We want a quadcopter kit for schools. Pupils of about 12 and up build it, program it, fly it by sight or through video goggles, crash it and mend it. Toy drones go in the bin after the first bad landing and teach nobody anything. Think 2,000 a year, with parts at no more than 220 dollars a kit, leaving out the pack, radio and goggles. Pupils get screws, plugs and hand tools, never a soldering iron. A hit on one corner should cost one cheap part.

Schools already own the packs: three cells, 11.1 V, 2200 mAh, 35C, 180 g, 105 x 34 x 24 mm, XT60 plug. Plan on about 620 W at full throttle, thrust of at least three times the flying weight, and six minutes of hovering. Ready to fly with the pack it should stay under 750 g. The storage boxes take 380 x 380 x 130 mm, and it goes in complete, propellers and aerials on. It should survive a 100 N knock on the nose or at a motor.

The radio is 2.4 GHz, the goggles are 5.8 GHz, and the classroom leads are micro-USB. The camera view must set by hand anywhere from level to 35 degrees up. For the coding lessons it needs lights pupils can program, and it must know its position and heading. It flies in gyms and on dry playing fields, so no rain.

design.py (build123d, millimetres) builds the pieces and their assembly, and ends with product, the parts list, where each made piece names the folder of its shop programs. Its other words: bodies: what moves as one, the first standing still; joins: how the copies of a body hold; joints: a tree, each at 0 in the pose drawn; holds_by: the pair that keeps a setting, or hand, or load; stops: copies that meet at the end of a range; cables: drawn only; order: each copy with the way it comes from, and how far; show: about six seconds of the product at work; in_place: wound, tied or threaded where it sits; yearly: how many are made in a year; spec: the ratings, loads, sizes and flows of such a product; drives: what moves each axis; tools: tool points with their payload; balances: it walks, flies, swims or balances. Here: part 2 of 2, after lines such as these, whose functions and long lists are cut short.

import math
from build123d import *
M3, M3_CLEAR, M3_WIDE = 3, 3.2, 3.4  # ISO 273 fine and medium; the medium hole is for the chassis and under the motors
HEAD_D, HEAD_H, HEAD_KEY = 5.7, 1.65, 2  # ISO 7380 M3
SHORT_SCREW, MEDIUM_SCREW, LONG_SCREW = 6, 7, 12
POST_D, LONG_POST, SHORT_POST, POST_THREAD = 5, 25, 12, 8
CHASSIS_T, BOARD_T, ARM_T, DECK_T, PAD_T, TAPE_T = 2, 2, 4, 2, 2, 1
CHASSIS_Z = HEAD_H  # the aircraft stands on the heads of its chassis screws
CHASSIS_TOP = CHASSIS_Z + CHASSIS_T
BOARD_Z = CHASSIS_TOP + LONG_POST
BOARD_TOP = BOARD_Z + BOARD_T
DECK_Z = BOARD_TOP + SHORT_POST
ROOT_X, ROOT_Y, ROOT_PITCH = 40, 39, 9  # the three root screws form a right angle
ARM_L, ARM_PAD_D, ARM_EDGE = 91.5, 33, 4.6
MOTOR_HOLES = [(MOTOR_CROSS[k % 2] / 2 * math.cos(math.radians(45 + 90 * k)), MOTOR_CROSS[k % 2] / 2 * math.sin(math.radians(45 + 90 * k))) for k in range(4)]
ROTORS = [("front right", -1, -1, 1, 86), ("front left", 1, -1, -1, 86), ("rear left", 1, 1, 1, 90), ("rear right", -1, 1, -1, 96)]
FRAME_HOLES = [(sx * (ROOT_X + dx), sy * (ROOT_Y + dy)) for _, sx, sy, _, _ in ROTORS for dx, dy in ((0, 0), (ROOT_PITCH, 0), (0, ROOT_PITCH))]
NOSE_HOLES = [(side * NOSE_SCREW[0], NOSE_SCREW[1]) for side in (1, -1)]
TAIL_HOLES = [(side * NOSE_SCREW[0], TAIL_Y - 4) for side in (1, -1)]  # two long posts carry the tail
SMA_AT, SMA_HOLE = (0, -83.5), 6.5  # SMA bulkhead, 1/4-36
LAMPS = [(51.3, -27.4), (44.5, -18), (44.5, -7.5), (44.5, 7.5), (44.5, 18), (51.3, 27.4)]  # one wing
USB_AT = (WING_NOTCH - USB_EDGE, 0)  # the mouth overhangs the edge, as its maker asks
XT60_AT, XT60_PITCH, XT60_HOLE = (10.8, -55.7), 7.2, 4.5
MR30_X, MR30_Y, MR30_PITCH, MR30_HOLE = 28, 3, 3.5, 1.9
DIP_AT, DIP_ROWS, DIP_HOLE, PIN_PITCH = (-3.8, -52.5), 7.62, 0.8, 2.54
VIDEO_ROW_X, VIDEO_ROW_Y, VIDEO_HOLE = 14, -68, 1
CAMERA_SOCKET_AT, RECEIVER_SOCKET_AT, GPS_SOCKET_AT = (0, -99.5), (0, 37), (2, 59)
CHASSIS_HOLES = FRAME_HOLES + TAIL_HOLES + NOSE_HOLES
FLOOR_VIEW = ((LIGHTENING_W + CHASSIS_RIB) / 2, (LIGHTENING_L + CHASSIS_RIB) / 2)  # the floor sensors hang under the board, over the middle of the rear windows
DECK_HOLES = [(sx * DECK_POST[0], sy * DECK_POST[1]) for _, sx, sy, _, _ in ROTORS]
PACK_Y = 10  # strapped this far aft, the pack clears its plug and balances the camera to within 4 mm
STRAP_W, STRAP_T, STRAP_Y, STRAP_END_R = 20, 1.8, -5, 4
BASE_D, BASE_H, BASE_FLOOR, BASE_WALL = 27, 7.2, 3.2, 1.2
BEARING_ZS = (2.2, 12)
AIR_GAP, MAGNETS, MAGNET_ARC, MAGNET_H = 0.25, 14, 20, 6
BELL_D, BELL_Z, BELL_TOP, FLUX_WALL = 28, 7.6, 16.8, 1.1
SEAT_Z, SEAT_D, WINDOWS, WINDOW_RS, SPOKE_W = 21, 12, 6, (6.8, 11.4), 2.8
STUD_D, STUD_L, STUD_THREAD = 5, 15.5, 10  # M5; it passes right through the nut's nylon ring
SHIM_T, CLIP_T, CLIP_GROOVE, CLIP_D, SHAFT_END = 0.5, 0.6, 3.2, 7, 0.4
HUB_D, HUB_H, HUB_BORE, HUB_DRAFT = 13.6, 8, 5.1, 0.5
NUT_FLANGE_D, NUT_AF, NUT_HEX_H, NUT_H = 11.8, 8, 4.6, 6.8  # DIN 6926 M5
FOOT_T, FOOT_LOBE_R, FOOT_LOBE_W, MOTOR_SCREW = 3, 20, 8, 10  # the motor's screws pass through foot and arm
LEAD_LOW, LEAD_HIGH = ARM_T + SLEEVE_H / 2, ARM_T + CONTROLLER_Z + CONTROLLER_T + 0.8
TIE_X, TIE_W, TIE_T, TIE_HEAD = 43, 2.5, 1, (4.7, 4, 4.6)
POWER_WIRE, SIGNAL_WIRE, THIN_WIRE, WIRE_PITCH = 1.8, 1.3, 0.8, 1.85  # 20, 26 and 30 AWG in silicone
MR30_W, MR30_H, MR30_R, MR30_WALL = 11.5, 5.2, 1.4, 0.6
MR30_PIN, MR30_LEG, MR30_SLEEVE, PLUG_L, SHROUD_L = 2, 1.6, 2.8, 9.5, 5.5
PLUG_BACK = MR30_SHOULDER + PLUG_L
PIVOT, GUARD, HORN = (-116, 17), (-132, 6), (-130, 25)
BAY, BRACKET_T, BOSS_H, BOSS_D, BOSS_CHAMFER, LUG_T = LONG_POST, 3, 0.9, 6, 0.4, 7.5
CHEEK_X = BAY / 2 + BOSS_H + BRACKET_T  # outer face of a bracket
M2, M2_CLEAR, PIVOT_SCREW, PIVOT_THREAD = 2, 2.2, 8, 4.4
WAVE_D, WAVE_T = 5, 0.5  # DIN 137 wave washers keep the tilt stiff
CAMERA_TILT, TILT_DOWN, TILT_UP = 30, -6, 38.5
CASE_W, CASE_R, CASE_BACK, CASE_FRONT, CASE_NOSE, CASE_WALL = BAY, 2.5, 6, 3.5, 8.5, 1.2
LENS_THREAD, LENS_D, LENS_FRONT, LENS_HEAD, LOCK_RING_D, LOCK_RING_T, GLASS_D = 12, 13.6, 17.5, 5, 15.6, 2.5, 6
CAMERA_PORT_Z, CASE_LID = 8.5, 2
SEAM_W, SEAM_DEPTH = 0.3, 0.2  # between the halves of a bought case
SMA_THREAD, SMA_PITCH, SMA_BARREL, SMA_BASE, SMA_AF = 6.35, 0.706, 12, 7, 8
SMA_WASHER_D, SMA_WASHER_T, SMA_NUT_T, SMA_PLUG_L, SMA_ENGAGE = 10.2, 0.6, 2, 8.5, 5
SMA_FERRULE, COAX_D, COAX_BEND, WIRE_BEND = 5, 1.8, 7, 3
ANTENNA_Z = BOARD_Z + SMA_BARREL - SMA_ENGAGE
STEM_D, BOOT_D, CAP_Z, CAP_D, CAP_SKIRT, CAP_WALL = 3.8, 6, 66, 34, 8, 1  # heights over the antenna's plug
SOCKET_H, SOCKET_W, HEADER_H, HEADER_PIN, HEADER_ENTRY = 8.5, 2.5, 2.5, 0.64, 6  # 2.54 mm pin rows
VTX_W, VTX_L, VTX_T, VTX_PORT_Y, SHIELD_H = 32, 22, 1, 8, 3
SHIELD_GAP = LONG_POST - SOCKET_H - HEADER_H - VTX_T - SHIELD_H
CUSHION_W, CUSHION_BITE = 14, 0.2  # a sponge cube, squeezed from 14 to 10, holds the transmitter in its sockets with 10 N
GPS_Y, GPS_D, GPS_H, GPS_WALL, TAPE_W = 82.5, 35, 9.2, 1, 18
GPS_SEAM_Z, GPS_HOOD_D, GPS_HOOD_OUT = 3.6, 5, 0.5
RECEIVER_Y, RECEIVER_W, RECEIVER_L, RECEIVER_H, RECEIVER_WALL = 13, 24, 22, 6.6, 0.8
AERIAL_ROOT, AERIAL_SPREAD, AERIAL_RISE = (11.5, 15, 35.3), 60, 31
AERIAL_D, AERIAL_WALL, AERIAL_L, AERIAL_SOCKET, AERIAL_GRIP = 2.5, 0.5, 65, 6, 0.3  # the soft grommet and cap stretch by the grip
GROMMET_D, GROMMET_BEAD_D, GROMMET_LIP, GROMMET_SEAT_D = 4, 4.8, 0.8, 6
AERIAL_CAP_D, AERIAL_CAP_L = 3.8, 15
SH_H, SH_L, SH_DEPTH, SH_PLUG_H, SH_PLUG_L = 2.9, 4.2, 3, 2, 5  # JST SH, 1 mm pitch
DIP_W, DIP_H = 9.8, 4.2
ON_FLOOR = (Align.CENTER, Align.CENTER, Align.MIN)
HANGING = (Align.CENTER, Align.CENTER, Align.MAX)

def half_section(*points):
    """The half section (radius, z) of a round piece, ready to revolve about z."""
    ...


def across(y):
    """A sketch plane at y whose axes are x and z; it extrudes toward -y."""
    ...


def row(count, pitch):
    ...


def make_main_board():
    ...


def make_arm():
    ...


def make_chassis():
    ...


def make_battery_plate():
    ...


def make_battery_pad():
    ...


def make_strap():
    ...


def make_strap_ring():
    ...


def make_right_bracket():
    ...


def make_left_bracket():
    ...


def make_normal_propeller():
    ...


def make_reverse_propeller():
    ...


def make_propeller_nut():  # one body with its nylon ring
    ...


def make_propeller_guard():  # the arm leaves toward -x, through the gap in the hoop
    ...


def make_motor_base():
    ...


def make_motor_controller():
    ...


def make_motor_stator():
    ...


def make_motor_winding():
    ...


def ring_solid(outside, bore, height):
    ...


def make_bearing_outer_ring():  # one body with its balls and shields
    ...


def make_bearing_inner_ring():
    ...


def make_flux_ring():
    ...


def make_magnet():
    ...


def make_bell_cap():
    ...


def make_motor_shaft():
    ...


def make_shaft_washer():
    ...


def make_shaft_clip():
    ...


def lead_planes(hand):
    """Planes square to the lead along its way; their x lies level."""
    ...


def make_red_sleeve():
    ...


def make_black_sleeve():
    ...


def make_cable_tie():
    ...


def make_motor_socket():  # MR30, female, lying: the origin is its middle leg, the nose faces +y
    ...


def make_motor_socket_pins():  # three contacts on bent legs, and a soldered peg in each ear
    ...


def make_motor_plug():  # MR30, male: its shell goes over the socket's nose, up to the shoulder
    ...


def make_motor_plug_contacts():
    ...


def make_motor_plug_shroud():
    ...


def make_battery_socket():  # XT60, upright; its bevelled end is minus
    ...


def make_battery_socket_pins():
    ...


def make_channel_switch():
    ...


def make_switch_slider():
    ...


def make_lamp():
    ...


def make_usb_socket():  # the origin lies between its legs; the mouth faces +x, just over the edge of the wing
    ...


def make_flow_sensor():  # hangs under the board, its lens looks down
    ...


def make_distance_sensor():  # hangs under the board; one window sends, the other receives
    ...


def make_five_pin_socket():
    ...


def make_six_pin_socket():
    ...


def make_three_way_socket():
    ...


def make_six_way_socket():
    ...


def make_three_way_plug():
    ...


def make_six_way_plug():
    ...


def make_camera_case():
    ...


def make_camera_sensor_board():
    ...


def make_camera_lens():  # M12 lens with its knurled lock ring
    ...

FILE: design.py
def make_camera_glass():
    with BuildPart() as glass:
        with BuildSketch():
            with BuildLine():
                Polyline((0, 0.2 - LENS_FRONT), (0, -3), (GLASS_D / 2, -3), (GLASS_D / 2, 1 - LENS_FRONT))
                TangentArc((0, 0.2 - LENS_FRONT), (GLASS_D / 2, 1 - LENS_FRONT), tangent=(1, 0))
            make_face()
        revolve(axis=Axis.Y)
    return glass.part


# ================================================================ video link
def make_video_transmitter():  # the origin lies between the mouths of its two sockets
    with BuildPart() as transmitter:
        with BuildSketch(Plane.XY.offset(-HEADER_H)):
            RectangleRounded(VTX_W, VTX_L, 1.5)
        extrude(amount=-VTX_T)
        for side, pins in ((-1, 5), (1, 6)):
            with Locations((side * VIDEO_ROW_X, 0)):
                Box(SOCKET_W, pins * PIN_PITCH, HEADER_H, align=HANGING)
                with GridLocations(0, PIN_PITCH, 1, pins):
                    Box(HEADER_PIN, HEADER_PIN, HEADER_ENTRY, align=ON_FLOOR)
        with Locations((0, VTX_PORT_Y, -HEADER_H)):  # U.FL port with its plug
            Cylinder(1.5, 2.6, align=ON_FLOOR)
    return transmitter.part


def make_transmitter_shield():
    with BuildPart() as shield:
        with Locations((0, 0, -HEADER_H - VTX_T)):
            Box(VTX_W - 9, VTX_L - 2, SHIELD_H, align=HANGING)
            Box(VTX_W - 9.6, VTX_L - 2.6, SHIELD_H - 0.3, align=HANGING, mode=Mode.SUBTRACT)
    return shield.part


def make_transmitter_cushion():  # as squeezed between chassis and shield
    with BuildPart() as cushion:
        Box(CUSHION_W, CUSHION_W, SHIELD_GAP + CUSHION_BITE, align=ON_FLOOR)
    return cushion.part


def make_antenna_socket():  # SMA bulkhead jack, angled; its square base bears under the board
    with BuildPart() as socket:
        Box(SMA_BASE, SMA_BASE, SMA_BASE, align=HANGING)
        Cylinder(SMA_THREAD / 2, SMA_BARREL, align=ON_FLOOR)
        with Locations((0, 0, SMA_BARREL)):
            Cylinder(2.3, 2, align=HANGING, mode=Mode.SUBTRACT)
        with BuildSketch(across(SMA_BASE / 2 + SMA_FERRULE)):
            with Locations((0, -SMA_BASE / 2)):
                Circle(1.6)
        extrude(amount=SMA_FERRULE)
    return socket.part


def make_antenna_washer():
    with BuildPart() as washer:
        with BuildSketch():
            Circle(SMA_WASHER_D / 2)
            Circle(SMA_HOLE / 2, mode=Mode.SUBTRACT)
            with PolarLocations(SMA_HOLE / 2, 8):
                Rectangle(1.4, 1, mode=Mode.SUBTRACT)
        extrude(amount=SMA_WASHER_T)
    return washer.part


def sma_hexagon(height, depth):
    with BuildPart() as nut:
        Cylinder(SMA_AF / 2 + 0.6, height, align=ON_FLOOR)
        chamfer(nut.edges().filter_by(GeomType.CIRCLE), 0.55)
        with BuildSketch():
            RegularPolygon(SMA_AF / 2, 6, major_radius=False)
        extrude(amount=height, mode=Mode.INTERSECT)
        Cylinder(SMA_THREAD / 2, depth, align=ON_FLOOR, mode=Mode.SUBTRACT)
    return nut.part


def make_antenna_nut():
    return sma_hexagon(SMA_NUT_T, SMA_NUT_T)


def make_antenna_plug():
    return sma_hexagon(SMA_PLUG_L, SMA_ENGAGE)


def make_antenna_stem():
    with BuildPart() as stem:
        revolve(half_section((0, SMA_PLUG_L), (BOOT_D / 2, SMA_PLUG_L), (BOOT_D / 2, 19), (2.4, 22.5), (2.4, 26), (STEM_D / 2, 26.6), (STEM_D / 2, CAP_Z + 2), (0, CAP_Z + 2)), Axis.Z)
    return stem.part


def make_antenna_cap():
    with BuildPart() as cap:
        for wall, mode in ((0, Mode.ADD), (CAP_WALL, Mode.SUBTRACT)):
            rim, low, seam = CAP_D / 2 - wall, CAP_Z + wall, CAP_Z + CAP_SKIRT - wall / 2
            with BuildSketch(Plane.XZ):
                with BuildLine():
                    FilletPolyline((0, low), (rim, low), (rim, seam), (rim - 1.4, seam), radius=[3 - wall, 0.6])
                    Spline((rim - 1.4, seam), (rim - 4.6, seam + 4 - wall / 4), (0, seam + 5.8 - wall / 2), tangents=((-0.2, 1), (-1, 0)))
                    Line((0, seam + 5.8 - wall / 2), (0, low))
                make_face()
            revolve(axis=Axis.Z, mode=mode)
        with Locations((0, 0, CAP_Z)):
            Cylinder(STEM_D / 2, CAP_WALL, align=ON_FLOOR, mode=Mode.SUBTRACT)
    return cap.part


def make_antenna_element():  # three slanted wire lobes
    with BuildPart() as element:
        with Locations((0, 0, CAP_Z + 2)):
            Cylinder(1.5, 6, align=ON_FLOOR)
        with Locations((0, 0, CAP_Z + 6)), PolarLocations(7, 3):
            Torus(6, 0.4, rotation=(35, 0, 0))
    return element.part


# ================================================================ GPS and receiver
def make_gps_cover():
    with BuildPart() as cover:
        Cylinder(GPS_D / 2, GPS_H, align=ON_FLOOR)
        fillet(cover.edges().sort_by(Axis.Z)[-1], 4.5)
        fillet(cover.edges().sort_by(Axis.Z)[0], 2)
        with BuildSketch(Plane.XY.offset(GPS_SEAM_Z)):  # seam between dish and lid
            Circle(GPS_D / 2 + SEAM_DEPTH)
            Circle(GPS_D / 2 - SEAM_DEPTH, mode=Mode.SUBTRACT)
        extrude(amount=SEAM_W, mode=Mode.SUBTRACT)
        with BuildSketch(across(-GPS_D / 2 - GPS_HOOD_OUT)):  # hood over the lead
            with Locations((0, GPS_SEAM_Z + 0.6)):
                Circle(GPS_HOOD_D / 2)
        extrude(amount=-GPS_HOOD_D / 2)
        with BuildPart(mode=Mode.SUBTRACT) as room:
            with Locations((0, 0, GPS_WALL)):
                Cylinder(GPS_D / 2 - GPS_WALL, GPS_H - 2 * GPS_WALL, align=ON_FLOOR)
            fillet(room.edges().sort_by(Axis.Z)[-1], 4.5 - GPS_WALL)
            fillet(room.edges().sort_by(Axis.Z)[0], 2 - GPS_WALL)
        with Locations((GPS_SOCKET_AT[0], -GPS_D / 2, 1.8)):  # way out for the lead
            Box(7, 6, 1.6, mode=Mode.SUBTRACT)
    return cover.part


def make_gps_board():
    with BuildPart() as board:
        with Locations((0, 0, GPS_WALL + 2)):
            Cylinder(GPS_D / 2 - GPS_WALL, 1, align=ON_FLOOR)
            with Locations((0, 2)):
                Box(12.2, 16, 2, align=HANGING)  # receiver module
            with Locations((-11, 0)):
                Box(3, 3, 1, align=HANGING)  # compass
            with Locations((GPS_SOCKET_AT[0], -11)):
                Box(7, 2, 1.8, align=HANGING)  # joints of the lead
    return board.part


def make_gps_patch():
    with BuildPart() as patch:
        with BuildSketch(Plane.XY.offset(GPS_WALL + 3)):
            RectangleRounded(18, 18, 1.5)
        extrude(amount=4)
    return patch.part


def make_tape_pad():
    with BuildPart() as pad:
        Box(TAPE_W, TAPE_W, TAPE_T, align=ON_FLOOR)
    return pad.part


def aerial_plane(side):
    spread, rise = math.radians(AERIAL_SPREAD), math.radians(AERIAL_RISE)
    return Plane((side * AERIAL_ROOT[0], *AERIAL_ROOT[1:]), z_dir=(side * math.sin(spread) * math.cos(rise), math.cos(spread) * math.cos(rise), math.sin(rise)))


def make_receiver_case():
    sockets = [Pos(0, -RECEIVER_Y, -BOARD_TOP - TAPE_T) * aerial_plane(side).location for side in (1, -1)]
    with BuildPart() as case:
        with BuildSketch():
            RectangleRounded(RECEIVER_W, RECEIVER_L, 2)
        extrude(amount=RECEIVER_H)
        with BuildSketch(Plane.XY.offset(RECEIVER_WALL)):
            RectangleRounded(RECEIVER_W - 2 * RECEIVER_WALL, RECEIVER_L - 2 * RECEIVER_WALL, 2 - RECEIVER_WALL)
        extrude(amount=RECEIVER_H - 2 * RECEIVER_WALL, mode=Mode.SUBTRACT)
        with Locations(*sockets):
            with Locations((0, 0, -1)):
                Cylinder(GROMMET_SEAT_D / 2, AERIAL_SOCKET + 1, align=ON_FLOOR)
                Cylinder(AERIAL_D / 2 - AERIAL_WALL, 1, align=ON_FLOOR, mode=Mode.SUBTRACT)
            Cylinder(GROMMET_D / 2, 2 * AERIAL_SOCKET, align=ON_FLOOR, mode=Mode.SUBTRACT)
            Cylinder(GROMMET_BEAD_D / 2, GROMMET_LIP, align=ON_FLOOR, mode=Mode.SUBTRACT)
        with Locations((0, RECEIVER_L / 2, 2.4)):  # way out for the lead
            Box(4, 3, 1.4, mode=Mode.SUBTRACT)
    return case.part


def make_receiver_board():
    with BuildPart() as board:
        with Locations((0, 0, RECEIVER_WALL)):
            Box(11, RECEIVER_L - 2 * RECEIVER_WALL, 1, align=ON_FLOOR)
            with Locations((0, -6.5)):
                Box(6, 6, 2, align=ON_FLOOR)  # radio chip
            with Locations((0, -1.5)):
                Box(11, 1.6, 2.4, align=ON_FLOOR)  # aerial ports
            with Locations((0, 7)):
                Box(4, 2, 2.2, align=ON_FLOOR)  # joints of the lead
    return board.part


def make_aerial_grommet():  # grips the tube; a bead at each end keeps it in the receiver's case
    bore, waist, bead = (AERIAL_D - AERIAL_GRIP) / 2, GROMMET_D / 2, GROMMET_BEAD_D / 2
    with BuildPart() as grommet:
        revolve(half_section((bore, 0), (bead, 0), (bead, GROMMET_LIP), (waist, GROMMET_LIP), (waist, AERIAL_SOCKET), (bead, AERIAL_SOCKET),
                             (bead, AERIAL_SOCKET + GROMMET_LIP), (bore + AERIAL_GRIP, AERIAL_SOCKET + GROMMET_LIP), (bore, AERIAL_SOCKET)), Axis.Z)
    return grommet.part


def make_antenna_tube():
    return ring_solid(AERIAL_D, AERIAL_D - 2 * AERIAL_WALL, AERIAL_L)


def make_tube_cap():  # the origin is the end of the tube
    with BuildPart() as cap:
        with Locations((0, 0, 1.2)):
            Cylinder(AERIAL_CAP_D / 2, AERIAL_CAP_L, align=HANGING)
        fillet(cap.edges().sort_by(Axis.Z)[-1], 1.6)
        Cylinder((AERIAL_D - AERIAL_GRIP) / 2, AERIAL_CAP_L, align=HANGING, mode=Mode.SUBTRACT)
    return cap.part


# ================================================================ screws and posts
def button_screw(d, length, head_d, head_h, key):
    with BuildPart() as screw:
        with BuildSketch(Plane.XZ):
            with BuildLine():
                Polyline((0.2 * head_d, head_h), (0, head_h), (0, -length), (0.38 * d, -length), (d / 2, 0.12 * d - length), (d / 2, 0), (head_d / 2, 0), (head_d / 2, 0.15 * head_h))
                RadiusArc((head_d / 2, 0.15 * head_h), (0.2 * head_d, head_h), -0.55 * head_d)
            make_face()
        revolve(axis=Axis.Z)
        with BuildSketch(Plane.XY.offset(head_h)):
            RegularPolygon(key / 2 - 0.02, 6, major_radius=False)
        extrude(amount=-0.65 * head_h, mode=Mode.SUBTRACT)
    return screw.part


def make_m3_screw(length):
    return button_screw(M3, length, HEAD_D, HEAD_H, HEAD_KEY)


def make_camera_screw():
    return button_screw(M2, PIVOT_SCREW, 3.8, 1.3, 1.3)


def make_wave_washer():
    return ring_solid(WAVE_D, M2_CLEAR, WAVE_T)


def make_post(length):
    with BuildPart() as post:
        Cylinder(POST_D / 2, length, align=ON_FLOOR)
        chamfer(post.edges().filter_by(GeomType.CIRCLE), 0.2)
        Cylinder(M3 / 2, POST_THREAD, align=ON_FLOOR, mode=Mode.SUBTRACT)
        with Locations((0, 0, length)):
            Cylinder(M3 / 2, POST_THREAD, align=HANGING, mode=Mode.SUBTRACT)
    return post.part


# ================================================================ places
FLIP = Rot(180, 0, 0)
ARMS = [Pos(sx * ROOT_X, sy * ROOT_Y, BOARD_TOP) * Rot(0, 0, math.degrees(math.atan2(sy, sx))) for _, sx, sy, _, _ in ROTORS]
MOTORS = [arm * Pos(ARM_L, 0, ARM_T) for arm in ARMS]
BELLS = [Pos(motor.position) * Rot(0, 0, rotor[4]) for motor, rotor in zip(MOTORS, ROTORS)]
HANDS = [rotor[3] for rotor in ROTORS]
MOTOR_SOCKETS = [Pos(sx * MR30_X, sy * MR30_Y, BOARD_TOP) * Rot(0, 0, 90 - 90 * sy) for _, sx, sy, _, _ in ROTORS]
CAMERA = Pos(0, *PIVOT) * Rot(-CAMERA_TILT, 0, 0)
VIDEO = Pos(0, VIDEO_ROW_Y, BOARD_Z - SOCKET_H)
ANTENNA = Pos(*SMA_AT, ANTENNA_Z)
GPS = Pos(0, GPS_Y, BOARD_TOP + TAPE_T)
RECEIVER = Pos(0, RECEIVER_Y, BOARD_TOP + TAPE_T)
STRAP = Pos(0, STRAP_Y, DECK_Z)
CAMERA_SOCKET = Pos(*CAMERA_SOCKET_AT, BOARD_Z) * Rot(0, 180, 0)
RECEIVER_SOCKET = Pos(*RECEIVER_SOCKET_AT, BOARD_TOP) * Rot(0, 0, 180)
GPS_SOCKET = Pos(*GPS_SOCKET_AT, BOARD_TOP) * Rot(0, 0, 180)
PLUGGED = Pos(0, SH_L / 2 - SH_DEPTH, SH_H / 2)
CAMERA_PLUG = CAMERA * Pos(0, CASE_BACK + 2 - SH_DEPTH, CAMERA_PORT_Z)


def copies(piece, places):
    return [place * piece for place in places]


if __name__ == "__main__":
    short_screw, medium_screw, long_post = make_m3_screw(SHORT_SCREW), make_m3_screw(MEDIUM_SCREW), make_post(LONG_POST)
    assembly = Compound(children=[
        Pos(0, 0, BOARD_Z) * make_main_board(),  # Main board-1
        *copies(make_arm(), ARMS),  # Arm
        Pos(0, 0, CHASSIS_Z) * make_chassis(),  # Chassis-1
        Pos(0, 0, DECK_Z) * make_battery_plate(),  # Battery plate-1
        Pos(0, 0, DECK_Z + DECK_T) * make_battery_pad(),  # Battery pad-1
        STRAP * make_strap(),  # Strap-1
        STRAP * make_strap_ring(),  # Strap ring-1
        *copies(long_post, [Pos(x, y, CHASSIS_TOP) for x, y in FRAME_HOLES + TAIL_HOLES] + [Pos(-BAY / 2, *GUARD) * Rot(0, 90, 0)]),  # Long post
        *copies(make_post(SHORT_POST), [Pos(x, y, BOARD_TOP) for x, y in DECK_HOLES]),  # Short post
        *copies(make_m3_screw(LONG_SCREW), [Pos(x, y, BOARD_TOP + ARM_T) for x, y in FRAME_HOLES]),  # Arm screw
        *copies(short_screw, [Pos(x, y, CHASSIS_Z) * FLIP for x, y in CHASSIS_HOLES]),  # Chassis screw
        *copies(short_screw, [Pos(x, y, BOARD_Z) * FLIP for x, y in DECK_HOLES] + [Pos(x, y, DECK_Z + DECK_T) for x, y in DECK_HOLES]),  # Deck screw
        *copies(short_screw, [Pos(x, y, BOARD_TOP) for x, y in NOSE_HOLES]),  # Bracket screw
        *copies(short_screw, [Pos(x, y, BOARD_TOP) for x, y in TAIL_HOLES]),  # Tail screw
        *copies(medium_screw, [Pos(side * CHEEK_X, *GUARD) * Rot(0, side * 90, 0) for side in (1, -1)]),  # Guard screw
        *copies(make_m3_screw(MOTOR_SCREW), [motor * Pos(x, y, -ARM_T - FOOT_T) * FLIP for motor in MOTORS for x, y in MOTOR_HOLES]),  # Motor screw
        *copies(make_propeller_guard(), [motor * Pos(0, 0, -ARM_T - FOOT_T) for motor in MOTORS]),  # Propeller guard
        *copies(make_motor_base(), MOTORS),  # Motor base
        *copies(make_motor_controller(), MOTORS),  # Motor controller
        *copies(make_motor_stator(), MOTORS),  # Motor stator
        *copies(make_motor_winding(), MOTORS),  # Motor winding
        *copies(make_bearing_outer_ring(), [motor * Pos(0, 0, z) for motor in MOTORS for z in BEARING_ZS]),  # Bearing outer ring
        *copies(make_bearing_inner_ring(), [bell * Pos(0, 0, z) for bell in BELLS for z in BEARING_ZS]),  # Bearing inner ring
        *copies(make_motor_shaft(), BELLS),  # Motor shaft
        *copies(make_shaft_washer(), [bell * Pos(0, 0, BEARING_ZS[0] - SHIM_T) for bell in BELLS]),  # Shaft washer
        *copies(make_shaft_clip(), [bell * Pos(0, 0, BEARING_ZS[0] - SHIM_T - CLIP_T) for bell in BELLS]),  # Shaft clip
        *copies(make_bell_cap(), BELLS),  # Bell cap
        *copies(make_flux_ring(), [bell * Pos(0, 0, BELL_Z) for bell in BELLS]),  # Flux ring
        *copies(make_magnet(), [bell * Rot(0, 0, k * 360 / MAGNETS) for bell in BELLS for k in range(MAGNETS)]),  # Magnet
        *copies(make_normal_propeller(), [bell * Pos(0, 0, SEAT_Z) for bell in BELLS[0::2]]),  # Normal propeller
        *copies(make_reverse_propeller(), [bell * Pos(0, 0, SEAT_Z) for bell in BELLS[1::2]]),  # Reverse propeller
        *copies(make_propeller_nut(), [bell * Pos(0, 0, SEAT_Z + HUB_H) for bell in BELLS]),  # Propeller nut
        *copies(make_red_sleeve(), ARMS[0::2]),  # Red sleeve
        *copies(make_black_sleeve(), ARMS[1::2]),  # Black sleeve
        *copies(make_cable_tie(), [arm * Pos(TIE_X, 0, 0) * Rot(0, 0, 90 - 90 * hand) for arm, hand in zip(ARMS, HANDS)]),  # Cable tie
        *copies(make_motor_socket(), MOTOR_SOCKETS),  # Motor socket
        *copies(make_motor_socket_pins(), MOTOR_SOCKETS),  # Motor socket pins
        *copies(make_motor_plug(), MOTOR_SOCKETS),  # Motor plug
        *copies(make_motor_plug_contacts(), MOTOR_SOCKETS),  # Motor plug contacts
        *copies(make_motor_plug_shroud(), MOTOR_SOCKETS),  # Motor plug shroud
        Pos(*XT60_AT, BOARD_TOP) * make_battery_socket(),  # Battery socket-1
        Pos(*XT60_AT, BOARD_TOP) * make_battery_socket_pins(),  # Battery socket pins-1
        Pos(*DIP_AT, BOARD_TOP) * make_channel_switch(),  # Channel switch-1
        *copies(make_switch_slider(), [Pos(DIP_AT[0] + x, DIP_AT[1], BOARD_TOP + DIP_H - 1) for x in row(3, PIN_PITCH)]),  # Switch slider
        *copies(make_lamp(), [Pos(side * x, y, BOARD_TOP) for side in (1, -1) for x, y in LAMPS]),  # RGB LED
        Pos(*USB_AT, BOARD_TOP) * make_usb_socket(),  # USB socket-1
        Pos(FLOOR_VIEW[0], FLOOR_VIEW[1], BOARD_Z) * make_flow_sensor(),  # Flow sensor-1
        Pos(-FLOOR_VIEW[0], FLOOR_VIEW[1], BOARD_Z) * make_distance_sensor(),  # Distance sensor-1
        Pos(-VIDEO_ROW_X, VIDEO_ROW_Y, BOARD_Z) * make_five_pin_socket(),  # Five-pin socket-1
        Pos(VIDEO_ROW_X, VIDEO_ROW_Y, BOARD_Z) * make_six_pin_socket(),  # Six-pin socket-1
        *copies(make_three_way_socket(), [CAMERA_SOCKET, RECEIVER_SOCKET]),  # Three-way socket
        *copies(make_three_way_plug(), [CAMERA_SOCKET * PLUGGED, RECEIVER_SOCKET * PLUGGED, CAMERA_PLUG]),  # Three-way plug
        GPS_SOCKET * make_six_way_socket(),  # Six-way socket-1
        GPS_SOCKET * PLUGGED * make_six_way_plug(),  # Six-way plug-1
        Plane((CHEEK_X, 0, 0), x_dir=(0, -1, 0), z_dir=(-1, 0, 0)).location * make_left_bracket(),  # Left bracket-1
        Plane((-CHEEK_X, 0, 0), x_dir=(0, 1, 0), z_dir=(1, 0, 0)).location * make_right_bracket(),  # Right bracket-1
        CAMERA * make_camera_case(),  # Camera case-1
        CAMERA * make_camera_sensor_board(),  # Camera sensor board-1
        CAMERA * make_camera_lens(),  # Camera lens-1
        CAMERA * make_camera_glass(),  # Camera glass-1
        *copies(make_wave_washer(), [Pos(side * CHEEK_X, *PIVOT) * Rot(0, side * 90, 0) for side in (1, -1)]),  # Camera washer
        *copies(make_camera_screw(), [Pos(side * (CHEEK_X + WAVE_T), *PIVOT) * Rot(0, side * 90, 0) for side in (1, -1)]),  # Camera screw
        VIDEO * make_video_transmitter(),  # Video transmitter-1
        VIDEO * make_transmitter_shield(),  # Transmitter shield-1
        Pos(0, VIDEO_ROW_Y, CHASSIS_TOP) * make_transmitter_cushion(),  # Transmitter cushion-1
        Pos(*SMA_AT, BOARD_Z) * make_antenna_socket(),  # Antenna socket-1
        Pos(*SMA_AT, BOARD_TOP) * make_antenna_washer(),  # Antenna washer-1
        Pos(*SMA_AT, BOARD_TOP + SMA_WASHER_T) * Rot(0, 0, 30) * make_antenna_nut(),  # Antenna nut-1
        ANTENNA * make_antenna_plug(),  # Antenna plug-1
        ANTENNA * make_antenna_stem(),  # Antenna stem-1
        ANTENNA * make_antenna_cap(),  # Antenna cap-1
        ANTENNA * make_antenna_element(),  # Antenna element-1
        *copies(make_tape_pad(), [Pos(0, y, BOARD_TOP) for y in (GPS_Y, RECEIVER_Y)]),  # Tape pad
        GPS * make_gps_cover(),  # GPS cover-1
        GPS * make_gps_board(),  # GPS board-1
        GPS * make_gps_patch(),  # GPS patch-1
        RECEIVER * make_receiver_case(),  # Receiver case-1
        RECEIVER * make_receiver_board(),  # Receiver board-1
        *copies(make_aerial_grommet(), [aerial_plane(side).location for side in (1, -1)]),  # Aerial grommet
        *copies(make_antenna_tube(), [aerial_plane(side).location for side in (1, -1)]),  # Antenna tube
        *copies(make_tube_cap(), [aerial_plane(side).location * Pos(0, 0, AERIAL_L) for side in (1, -1)]),  # Tube cap
    ])


# ================================================================ wiring
def passing(place, at, heading, body="frame"):
    """A cable's point and heading, given in the coordinates of a placed piece."""
    spot = (place * Pos(*at)).position
    return [body, list(spot), list(((place * Pos(*(Vector(*at) + Vector(*heading)))).position - spot).normalized())]


def motor_wire(k, pole):
    """From the plug's contact through the sleeve to the controller; pole 1 is plus, 0 ground, -1 throttle."""
    socket, arm, inward = MOTOR_SOCKETS[k], ARMS[k], HANDS[k]
    x = -pole * MR30_PITCH
    way = [passing(socket, (x, PLUG_BACK + 2, MR30_H / 2), (0, 1, 0)),
           passing(socket, (x, PLUG_BACK + SHROUD_L, MR30_H / 2), (0, 1, 0)),
           passing(socket, (-inward - pole * WIRE_PITCH, 32, 5), (0, 1, 0.4))]
    way += [passing(arm * plane.location, (-pole * WIRE_PITCH, 0, 0), (0, 0, -1)) for plane in lead_planes(HANDS[k])[::-1]]
    return way + [passing(arm, (ARM_L - 10, pole * WIRE_PITCH, LEAD_HIGH), (1, 0, 0))]


def camera_wire(x):
    """From the plug under the nose, in a loop that takes up the tilt, to the plug on the camera's back."""
    return [passing(CAMERA_SOCKET * PLUGGED, (-x, SH_PLUG_L, 0), (0, 1, 0)), passing(Pos(), (2.5 * x, -89.5, 21.5), (0, 0, -1)),
            passing(Pos(), (3 * x, -95.5, 16), (0, -1, 0)), passing(CAMERA_PLUG, (x, SH_PLUG_L, 0), (0, -1, 0), "camera")]


def receiver_wire(x):
    return [passing(RECEIVER, (x, 8, 2.4), (0, 1, 0)), passing(RECEIVER, (x, RECEIVER_L / 2 + 1, 2.4), (0, 1, 0)), passing(RECEIVER_SOCKET * PLUGGED, (-x, SH_PLUG_L, 0), (0, -1, 0))]


def gps_wire(x):
    """Over the socket and back into the plug, in a loop that lets the plug be pulled."""
    plug = GPS_SOCKET * PLUGGED
    return [*[passing(GPS, (GPS_SOCKET_AT[0] + x, y, 1.8), (0, -1, 0)) for y in (-12, -GPS_D / 2)], passing(plug, (-x, SH_PLUG_L, 2 * WIRE_BEND), (0, 1, 0)),
            passing(plug, (-x, SH_PLUG_L + WIRE_BEND, WIRE_BEND), (0, 0, -1)), passing(plug, (-x, SH_PLUG_L, 0), (0, -1, 0))]


def coaxial_lead():
    """From the antenna's socket in a loop behind the transmitter, so that it can be plugged on before the transmitter is seated."""
    socket, turn_y = Pos(*SMA_AT, BOARD_Z), VTX_L / 2 + 2 * COAX_BEND
    return [passing(socket, (0, SMA_BASE / 2 + SMA_FERRULE, -SMA_BASE / 2), (0, 1, 0)), passing(VIDEO, (-COAX_BEND, turn_y, 4), (0, 1, 0)),
            passing(VIDEO, (0, turn_y + COAX_BEND, 2), (1, 0, -0.2)), passing(VIDEO, (COAX_BEND, turn_y, 0), (0, -1, -0.1)), passing(VIDEO, (0, VTX_PORT_Y + 1.5, -1), (0, -1, 0))]


def aerial_wire(side):
    return [passing(RECEIVER, (side * 5.5, -1.5, 2.4), (side, 0.5, 0)), *[passing(aerial_plane(side).location, (0, 0, z), (0, 0, 1)) for z in (-1.2, AERIAL_L - 2)]]


# ================================================================ product
def named(piece, *numbers):
    return [f"{piece}-{n}" for n in numbers]


def share(piece, k, each):
    """The copies of a piece that belong to rotor k."""
    return named(piece, *range(k * each + 1, (k + 1) * each + 1))


def propeller(k):
    return f"{'Normal' if HANDS[k] > 0 else 'Reverse'} propeller-{k // 2 + 1}"


def sleeve(k):
    return f"{'Red' if HANDS[k] > 0 else 'Black'} sleeve-{k // 2 + 1}"


def motor_fixed(k):
    return [f"Motor {p}-{k + 1}" for p in ("base", "controller", "stator", "winding")] + share("Bearing outer ring", k, 2)


def motor_turning(k):
    return [f"{p}-{k + 1}" for p in ("Bell cap", "Flux ring", "Motor shaft", "Shaft washer", "Shaft clip")] + share("Bearing inner ring", k, 2) + share("Magnet", k, MAGNETS)


def bought(name, material, finish, grams, **more):
    return {"bought": name, "material": material, "finish": finish, "grams": grams, **more}


def thread(male, d, pitch, start, end):
    return {"male": male, "d": d, "pitch": pitch, "from": list(start), "to": list(end)}


def post_threads(length):
    if length < 2 * POST_THREAD:
        return [thread(False, M3, 0.5, (0, 0, 0), (0, 0, length))]
    return [thread(False, M3, 0.5, (0, 0, 0), (0, 0, POST_THREAD)), thread(False, M3, 0.5, (0, 0, length), (0, 0, length - POST_THREAD))]


def put(names, way, travel):
    return {"put": names, "from": list(way), "travel": travel}


def heading(place, way):
    return passing(place, (0, 0, 0), way)[2]


UP, DOWN, LEFT, RIGHT = (0, 0, 1), (0, 0, -1), (1, 0, 0), (-1, 0, 0)
MOTOR = "brushless outrunner motor 2205, 2200 KV, with built-in 20 A speed controller, supply current limited to 14 A, 11.1 V"
FPV_CAMERA = "FPV camera 25 x 25, 5 V 0.4 W, M12 lens, two M2 brass inserts"
TRANSMITTER = "5.8 GHz video transmitter module, 5 V 1.2 W, on pin rows"
VIDEO_ANTENNA = "5.8 GHz cloverleaf antenna with SMA plug"
GPS_UNIT = "GPS module with compass, 5 V 0.2 W"
RADIO = "2.4 GHz receiver with two aerial wires, 5 V 0.2 W"
BATTERY_STRAP = "hook-and-loop battery strap 20 x 200 with steel ring"
MR30_SOCKET, MR30_PLUG = "MR30PW-FB board connector, female, three poles, 15 A, 30 A peak", "MR30-M plug with shroud, male, three poles, 15 A, 30 A peak"
XT60, DIP = "XT60-M battery connector, 60 A", "DIP switch, three ways"
CAMERA_PARTS = ["Camera case-1", "Camera sensor board-1", "Camera lens-1", "Camera glass-1"]
# A nylon patch on every screw keeps it from shaking loose
SHORT_SCREWS = {"bought": "ISO7380 M3x6 with locking patch", "finish": "blackened steel"}
MEDIUM_SCREWS = bought("button head motor screw M3 x 7 with locking patch", "stainless steel", "stainless steel", 0.6, threads=[thread(True, M3, 0.5, (0, 0, 0), (0, 0, -MEDIUM_SCREW))])
ALL_LAMPS = named("RGB LED", *range(1, 2 * len(LAMPS) + 1))
FOUR = range(len(ROTORS))
STANDING_POSTS = range(1, len(FRAME_HOLES + TAIL_HOLES) + 1)

product = {
    "name": "Classroom FPV quadcopter",
    "yearly": 2000,
    "pieces": {
        "Main board": {"folder": "main_board", "material": "FR4", "finish": "#c8241c plastic"},
        # Arms, chassis and battery plate are woven glass-epoxy laminate (FR4 / G10), black right through and without copper.
        "Arm": {"folder": "arm", "material": "FR4", "finish": "black plastic"},
        "Chassis": {"folder": "chassis", "material": "FR4", "finish": "black plastic"},
        "Battery plate": {"folder": "battery_plate", "material": "FR4", "finish": "black plastic"},
        "Battery pad": {"folder": "battery_pad", "material": "foam", "finish": "#2c2c2e foam"},
        "Left bracket": {"folder": "left_bracket", "material": "aluminium 6061-T6", "finish": "red anodised"},
        "Right bracket": {"folder": "right_bracket", "material": "aluminium 6061-T6", "finish": "red anodised"},
        "Propeller guard": {"folder": "propeller_guard", "material": "PC", "finish": "black plastic"},
        "Normal propeller": bought("three-blade propeller 5045, counter-clockwise, bore 5, balanced", "PC", "#f0403c translucent plastic", 3.6),
        "Reverse propeller": bought("three-blade propeller 5045R, clockwise, bore 5, balanced", "PC", "#f0403c translucent plastic", 3.6),
        "Antenna tube": {"folder": "antenna_tube", "material": "PA6", "finish": "black plastic"},
        "Tube cap": bought("soft vinyl end cap 2.2 x 15", "rubber", "black plastic", 0.15),
        "Strap": bought(BATTERY_STRAP, "fabric", "black fabric", 4, flexible=True),
        "Strap ring": bought(BATTERY_STRAP, "steel", "nickel", 1.5),
        "Long post": bought("aluminium round standoff M3 x 25, outside 5, knurled", "aluminium 6061", "black anodised", 1, threads=post_threads(LONG_POST)),
        "Short post": bought("aluminium round standoff M3 x 12, outside 5, knurled", "aluminium 6061", "black anodised", 0.45, threads=post_threads(SHORT_POST)),
        "Arm screw": {"bought": "ISO7380 M3x12 with locking patch", "finish": "stainless steel"},
        "Chassis screw": SHORT_SCREWS,
        "Deck screw": SHORT_SCREWS,
        "Bracket screw": SHORT_SCREWS,
        "Tail screw": SHORT_SCREWS,
        "Guard screw": MEDIUM_SCREWS,
        "Motor screw": {"bought": "ISO7380 M3x10 with locking patch", "finish": "stainless steel"},
        # Its patch holds 30 N mm in the camera's insert against 12 N mm of friction under its head, so it turns with the camera.
        "Camera screw": bought("button head screw M2 x 8 with locking patch", "stainless steel", "stainless steel", 0.2, threads=[thread(True, M2, 0.4, (0, 0, 0), (0, 0, -PIVOT_SCREW))]),
        "Camera washer": {"bought": "DIN137 M2", "finish": "stainless steel"},
        "Motor base": bought(MOTOR, "aluminium 7075", "black anodised", 6.4, threads=[thread(False, M3, 0.5, (x, y, 0), (x, y, BASE_FLOOR)) for x, y in MOTOR_HOLES]),
        "Motor controller": bought(MOTOR, "FR4", "green plastic", 1.4),
        "Motor stator": bought(MOTOR, "electrical steel", "steel", 5.8),
        "Motor winding": bought(MOTOR, "copper", "copper", 4),
        "Bearing outer ring": bought(MOTOR, "bearing steel", "steel", 0.7),
        "Bearing inner ring": bought(MOTOR, "bearing steel", "steel", 0.3),

        "Motor shaft": bought(MOTOR, "steel", "steel", 4, threads=[thread(True, STUD_D, 0.8, (0, 0, SEAT_Z + STUD_L), (0, 0, SEAT_Z + STUD_L - STUD_THREAD))]),
        "Shaft washer": bought(MOTOR, "brass", "brass", 0.05),
        "Shaft clip": bought(MOTOR, "spring steel", "blackened steel", 0.1),
        "Bell cap": bought(MOTOR, "aluminium 7075", "black anodised", 2.2),
        "Flux ring": bought(MOTOR, "steel", "black paint", 6.6),
        "Magnet": bought(MOTOR, "neodymium", "nickel", 0.3),
        "Propeller nut": bought("flanged nylon-insert lock nut M5, DIN 6926", "steel", "zinc steel", 1.9, threads=[thread(False, STUD_D, 0.8, (0, 0, 0), (0, 0, NUT_H))]),
        "Red sleeve": bought("heat-shrink sleeve 6 x 85, red", "rubber", "#e0303c rubber", 0.6, flexible=True),
        "Black sleeve": bought("heat-shrink sleeve 6 x 85, black", "rubber", "black rubber", 0.6, flexible=True),
        "Cable tie": bought("cable tie 2.5 x 100, nylon, 80 N", "pa66", "black plastic", 0.2, flexible=True),
        "Motor socket": bought(MR30_SOCKET, "PA6", "#f2b21c plastic", 0.4),
        "Motor socket pins": bought(MR30_SOCKET, "brass", "gold", 1.1),
        "Motor plug": bought(MR30_PLUG, "PA6", "#f2b21c plastic", 0.35),
        "Motor plug contacts": bought(MR30_PLUG, "brass", "gold", 1.2),
        "Motor plug shroud": bought(MR30_PLUG, "PA6", "#5c5e62 plastic", 0.15),
        "Battery socket": bought(XT60, "PA6", "black plastic", 1.1),
        "Battery socket pins": bought(XT60, "brass", "gold", 2.8),
        "Channel switch": bought(DIP, "PBT", "#e0282c plastic", 0.5),
        "Switch slider": bought(DIP, "PBT", "white plastic", 0.01),
        "RGB LED": bought("WS2812B-V5 RGB LED 5050, 5 V 0.2 W", "PA6", "white plastic", 0.1),
        "Flow sensor": bought("PMW3901 optical-flow sensor with lens", "PA6", "black plastic", 0.1),
        "Distance sensor": bought("VL53L1X laser distance sensor", "PA6", "black plastic", 0.04),
        "USB socket": bought("micro-USB B board socket without flange, Amphenol 10118193-0002LF", "stainless steel", "nickel", 0.3),
        "Five-pin socket": bought("socket strip, 5 contacts at 2.54 mm", "PBT", "black plastic", 0.4),
        "Six-pin socket": bought("socket strip, 6 contacts at 2.54 mm", "PBT", "black plastic", 0.5),
        "Three-way socket": bought("JST SH board connector, 3 ways", "PA6", "white plastic", 0.08),
        "Three-way plug": bought("JST SH plug, 3 ways", "PA6", "white plastic", 0.06),
        "Six-way socket": bought("JST SH board connector, 6 ways", "PA6", "white plastic", 0.12),
        "Six-way plug": bought("JST SH plug, 6 ways", "PA6", "white plastic", 0.1),
        "Camera case": bought(FPV_CAMERA, "ABS", "black plastic", 4, threads=[thread(False, M2, 0.4, (s * CASE_W / 2, 0, 0), (s * (CASE_W / 2 - PIVOT_THREAD), 0, 0)) for s in (1, -1)]
                              + [thread(False, LENS_THREAD, 0.5, (0, -CASE_NOSE, 0), (0, -CASE_FRONT, 0))]),
        "Camera sensor board": bought(FPV_CAMERA, "FR4", "green plastic", 3),
        "Camera lens": bought(FPV_CAMERA, "aluminium", "black anodised", 4, threads=[thread(True, LENS_THREAD, 0.5, (0, -1, 0), (0, -CASE_NOSE, 0))]),
        "Camera glass": bought(FPV_CAMERA, "glass", "#14121c glass", 1),
        "Video transmitter": bought(TRANSMITTER, "FR4", "green plastic", 4),
        "Transmitter shield": bought(TRANSMITTER, "steel", "tin", 1.6),
        "Transmitter cushion": bought("self-adhesive EPDM sponge pad 14 x 14 x 14", "foam", "black foam", 0.4),
        "Antenna socket": bought("SMA bulkhead jack, angled, on a U.FL lead", "brass", "gold", 4, threads=[thread(True, SMA_THREAD, SMA_PITCH, (0, 0, SMA_BARREL), (0, 0, 1))]),
        "Antenna washer": bought("toothed lock washer 1/4 inch", "brass", "gold", 0.2),
        "Antenna nut": bought("SMA panel nut 1/4-36", "brass", "gold", 0.4, threads=[thread(False, SMA_THREAD, SMA_PITCH, (0, 0, 0), (0, 0, SMA_NUT_T))]),
        "Antenna plug": bought(VIDEO_ANTENNA, "brass", "gold", 2.5, threads=[thread(False, SMA_THREAD, SMA_PITCH, (0, 0, 0), (0, 0, SMA_ENGAGE))]),
        "Antenna stem": bought(VIDEO_ANTENNA, "copper", "black plastic", 3.5),  # a bendable coaxial line in a jacket
        "Antenna cap": bought(VIDEO_ANTENNA, "ABS", "black plastic", 2.8),
        "Antenna element": bought(VIDEO_ANTENNA, "copper", "copper", 0.8),
        "Tape pad": bought("double-sided foam tape pad 18 x 18 x 1", "foam", "grey foam", 0.1),
        "GPS cover": bought(GPS_UNIT, "PC", "#54463f plastic", 3),
        "GPS board": bought(GPS_UNIT, "FR4", "green plastic", 3.5),
        "GPS patch": bought(GPS_UNIT, "ceramic", "#c9a98a plastic", 6),
        "Receiver case": bought(RADIO, "ABS", "black plastic", 1.2),
        "Receiver board": bought(RADIO, "FR4", "blue plastic", 1.5),
        "Aerial grommet": bought(RADIO, "rubber", "black rubber", 0.08),
    },
    "bodies": {
        "frame": ["Main board-1"],
        **{f"{ROTORS[k][0]} rotor": motor_turning(k) + [propeller(k), f"Propeller nut-{k + 1}"] for k in FOUR},
        "camera": CAMERA_PARTS + ["Three-way plug-3"] + named("Camera screw", 1, 2) + named("Camera washer", 1, 2),
    },
    "joins": [
        *[[part, "Main board-1", "solder"] for part in named("Motor socket pins", 1, 2, 3, 4) + named("Three-way socket", 1, 2) + ALL_LAMPS
          + ["USB socket-1", "Battery socket pins-1", "Channel switch-1", "Five-pin socket-1", "Six-pin socket-1", "Six-way socket-1", "Flow sensor-1", "Distance sensor-1"]],
        *[[f"Cable tie-{k + 1}", part, "tie"] for k in FOUR for part in (f"Arm-{k + 1}", sleeve(k))],
        *[[f"Motor plug contacts-{k + 1}", f"Motor socket pins-{k + 1}", "press"] for k in FOUR],
        *[[f"Three-way plug-{n}", f"Three-way socket-{n}", "press"] for n in (1, 2)],
        ["Three-way plug-3", "Camera case-1", "press"], ["Six-way plug-1", "Six-way socket-1", "press"],
        ["Video transmitter-1", "Five-pin socket-1", "press"], ["Video transmitter-1", "Six-pin socket-1", "press"],
        *[[f"Tape pad-{n}", part, "glue"] for n, unit in ((1, "GPS cover-1"), (2, "Receiver case-1")) for part in ("Main board-1", unit)],
        *[[f"Antenna tube-{n}", part, "press"] for n in (1, 2) for part in (f"Aerial grommet-{n}", f"Tube cap-{n}")],
        ["Transmitter shield-1", "Video transmitter-1", "solder"], ["Camera glass-1", "Camera lens-1", "crimp"],
        *[[f"Bell cap-{k + 1}", f"Motor shaft-{k + 1}", "press"] for k in FOUR],
        ["Battery pad-1", "Battery plate-1", "glue"], ["Transmitter cushion-1", "Chassis-1", "glue"],
        ["Strap-1", "Battery plate-1", "tie"],  # looped round the plate and closed by hook and loop
    ],
    "joints": [
        *[{"name": f"{name} rotor", "type": "hinge", "on": "frame", "moves": f"{name} rotor", "at": list(motor.position), "axis": [0, 0, hand]}
          for (name, _, _, hand, _), motor in zip(ROTORS, MOTORS)],
        {"name": "camera tilt", "type": "hinge", "on": "frame", "moves": "camera", "at": [0, *PIVOT], "axis": [-1, 0, 0],
         "range": [TILT_DOWN - CAMERA_TILT, TILT_UP - CAMERA_TILT], "holds_by": ["Camera washer-1", "Left bracket-1"]},
    ],
    "stops": [{"joint": "camera tilt", "at": TILT_DOWN - CAMERA_TILT, "between": ["Camera lens-1", "Long post-15"]},
              {"joint": "camera tilt", "at": TILT_UP - CAMERA_TILT, "between": ["Camera case-1", "Left bracket-1"]}],
    # 4.3 mN m an ampere in the windings: 14 A steady, and 18 A while the rotor speeds up. A propeller takes 0.062 N m at 17,000 rpm.
    # Each controller measures what it draws from the pack and holds that to 14 A. Full throttle then settles at 17,600 rpm, 0.066 N m and 6 N
    # on 11.1 V (18,300 rpm and 0.071 N m on a full pack), so the four give 3.4 times the flying weight.
    "drives": [{"joint": f"{ROTORS[k][0]} rotor", "by": [f"Motor stator-{k + 1}", f"Flux ring-{k + 1}"], "rated": 0.06, "peak": 0.078, "speed": 108000, "brake": False} for k in FOUR],
    "tools": [{"on": "Battery pad-1", "at": [0, PACK_Y, DECK_Z + DECK_T + PAD_T], "payload_kg": 0.18}],
    "balances": True,
    # Rails: VBAT 11.1 V from the 3S 2200 mAh 35C pack (77 A) at the XT60 socket, by the board's planes to the four MR30 sockets:
    #        13 A in all to hover; at most 4 x 14 A and 0.7 A for the converter, 57 A, through the 60 A socket, and 14 A through each 15 A plug.
    #        The motors' path still lacks its main fuse, whose rating is to be settled by test.
    #        +5V, 2 A (1.3 A drawn), from the pack alone, by the step-down converter behind a 2 A fuse and a diode, for lamps, beeper, camera and transmitter.
    #        +4V5, 0.5 A (0.17 A drawn), through a diode from +5V or, on the bench, through a resettable fuse and a diode from USB, for receiver, GPS and +3V3.
    #        +3V3, 0.5 A (0.09 A drawn), from a regulator that needs 3.4 V, for processor and sensors; the flow sensor's core has its own 1.9 V regulator behind it.
    #        The processor reads the pack's voltage and sounds the beeper before the cells run flat.
    # Motors: each has its controller in its base; red (plus), black (ground) and white (throttle, from a timer of the processor) reach it in the sleeve.
    #        Position is read from back EMF; there are no brakes or encoders.
    # Sensors: gyroscope, accelerometer and barometer are on the main board, the flow and distance sensors under it; GPS and compass come by the six-way lead (5 V, ground, serial, I2C).
    # USB: a TVS array (USBLC6-2SC6) behind the socket clamps both data lines and VBUS before they reach the processor and the fuse.
    # Stop: the receiver's three-way lead brings the disarm and failsafe signal, which sets all throttles to zero; pulling the pack's plug cuts everything.
    # Video: camera, three-way lead (red 5 V, black, yellow video), board, pin rows, transmitter, coaxial lead, SMA socket, antenna.
    "cables": [
        *[{"d": d, "finish": f"{colour} rubber", "through": motor_wire(k, pole)}
          for k in FOUR for pole, colour, d in ((1, "red", POWER_WIRE), (0, "black", POWER_WIRE), (-1, "white", SIGNAL_WIRE))],
        *[{"d": THIN_WIRE, "finish": f"{colour} rubber", "through": camera_wire(x)} for x, colour in zip(row(3, 1), ("yellow", "black", "red"))],
        *[{"d": THIN_WIRE, "finish": f"{colour} rubber", "through": receiver_wire(x)} for x, colour in zip(row(3, 1), ("white", "red", "black"))],
        *[{"d": THIN_WIRE, "finish": f"{colour} rubber", "through": gps_wire(x)} for x, colour in zip(row(6, 1), ("red", "black", "white", "yellow", "green", "blue"))],
        *[{"d": THIN_WIRE, "finish": "grey rubber", "through": aerial_wire(side)} for side in (1, -1)],
        {"d": COAX_D, "finish": "brown rubber", "through": coaxial_lead()},
    ],
    "order": [
        {"put": ["Main board-1"]},
        put(ALL_LAMPS + ["USB socket-1"], UP, 15),
        *[put([f"Motor socket-{k + 1}", f"Motor socket pins-{k + 1}"], UP, 15) for k in FOUR],
        put(["Battery socket-1", "Battery socket pins-1"], UP, 15),
        put(["Channel switch-1"] + named("Switch slider", 1, 2, 3), UP, 15),
        put(["Three-way socket-2", "Six-way socket-1"], UP, 15),
        put(["Three-way socket-1", "Five-pin socket-1", "Six-pin socket-1"], DOWN, 15),
        put(["Flow sensor-1"], DOWN, 15), put(["Distance sensor-1"], DOWN, 15),
        {"put": ["Six-way plug-1"], "path": [[0, -SH_DEPTH - 1, 0], [0, 0, 15]]}, put(["Three-way plug-2"], (0, -1, 0), 8),
        put(named("Tape pad", 1, 2), UP, 15),
        put(["Receiver case-1", "Receiver board-1"] + named("Aerial grommet", 1, 2), UP, 20),
        put(["Three-way plug-1"], (0, 1, 0), 8),
        put(["Antenna socket-1"], DOWN, 20), put(["Antenna washer-1"], UP, 15), put(["Antenna nut-1"], UP, 15),
        put(["Video transmitter-1", "Transmitter shield-1"], DOWN, 15),
        *[step for n in (1, 2, 3, 4) for step in (put([f"Short post-{n}"], UP, 20), put([f"Deck screw-{n}"], DOWN, 15))],
        # The nose is stacked up from one bracket to the other, and goes onto the board as one cage that its two screws can't swing
        {"group": "nose", "steps": [
            {"put": ["Right bracket-1"]}, put(["Long post-15"], LEFT, 15), put(["Guard screw-2"], RIGHT, 15),
            put(CAMERA_PARTS, LEFT, 15), put(["Camera washer-2"], RIGHT, 15), put(["Camera screw-2"], RIGHT, 15),
            put(["Three-way plug-3"], heading(CAMERA, (0, 1, 0)), 8),
            put(["Left bracket-1"], LEFT, 15), put(["Guard screw-1"], LEFT, 15), put(["Camera washer-1"], LEFT, 15), put(["Camera screw-1"], LEFT, 15)]},
        put(["@nose"], DOWN, 30), put(named("Bracket screw", 1, 2), UP, 15),
        # Each post is gripped by its knurl and screwed to the chassis while it stands free; the screw from above then only tightens it
        {"group": "chassis", "steps": [
            {"put": ["Chassis-1"]}, put(["Transmitter cushion-1"], UP, 15),
            *[step for n in STANDING_POSTS for step in (put([f"Long post-{n}"], UP, 15), put([f"Chassis screw-{n}"], DOWN, 15))]]},
        put(["@chassis"], DOWN, 30), put(named("Tail screw", 1, 2), UP, 15), put(named("Chassis screw", 15, 16), DOWN, 15),
        put(["GPS cover-1", "GPS board-1", "GPS patch-1"], UP, 20),
        *[step for k in FOUR for step in (
            {"group": f"arm {k + 1}", "steps": [{"put": [f"Arm-{k + 1}"]}, put(motor_fixed(k) + motor_turning(k), UP, 20),
                                              put([f"Propeller guard-{k + 1}"], DOWN, 40), put(share("Motor screw", k, 4), DOWN, 15)]},
            put([f"@arm {k + 1}"], UP, 20), put(share("Arm screw", k, 3), UP, 20),
            put([f"Motor plug{part}-{k + 1}" for part in ("", " contacts", " shroud")], heading(MOTOR_SOCKETS[k], (0, 1, 0)), 10),
            put([sleeve(k)], UP, 30), {"put": [f"Cable tie-{k + 1}"], "in_place": "tied"})],
        *[put([f"{piece}-{n}"], aerial_plane(side).z_dir, 25) for piece in ("Antenna tube", "Tube cap") for n, side in ((1, 1), (2, -1))],
        put(["Battery plate-1"], UP, 20), put(named("Deck screw", 5, 6, 7, 8), UP, 15), put(["Battery pad-1"], UP, 15),
        put(["Strap ring-1"], UP, 15), {"put": ["Strap-1"], "in_place": "threaded"},
        put([f"Antenna {part}-1" for part in ("plug", "stem", "cap", "element")], UP, 20),
        put([propeller(k) for k in FOUR], UP, 25), put(named("Propeller nut", 1, 2, 3, 4), UP, 15),
    ],
    "show": [
        {"move": {"camera tilt": -CAMERA_TILT}, "seconds": 0.7},
        {"move": {"camera tilt": 0}, "seconds": 0.7},
        {"light": True, "seconds": 0.5},
        {"move": {f"{rotor[0]} rotor": 720 for rotor in ROTORS}, "seconds": 1.5, "steady": True},
        {"move": {f"{rotor[0]} rotor": 3600 + 360 * rotor[2] for rotor in ROTORS}, "seconds": 2.6, "steady": True},
    ],
    # The mass is an estimate: about 725 g in flight, less the pack of 180 g.
    "spec": {"grams": 545, "volts": 11.1, "watts": 620,
             "loads": [*[{"on": f"Motor base-{k + 1}", "newtons": 7, "way": list(UP), "at": list(MOTORS[k].position)} for k in FOUR],  # full thrust
                       {"on": "Battery plate-1", "newtons": 8, "way": list(DOWN), "at": [0, PACK_Y, DECK_Z + DECK_T]},  # the pack under that thrust
                       {"on": "Long post-15", "newtons": 100, "way": [0, 1, 0], "at": [0, *GUARD]}]},  # a knock on the camera's guard
}
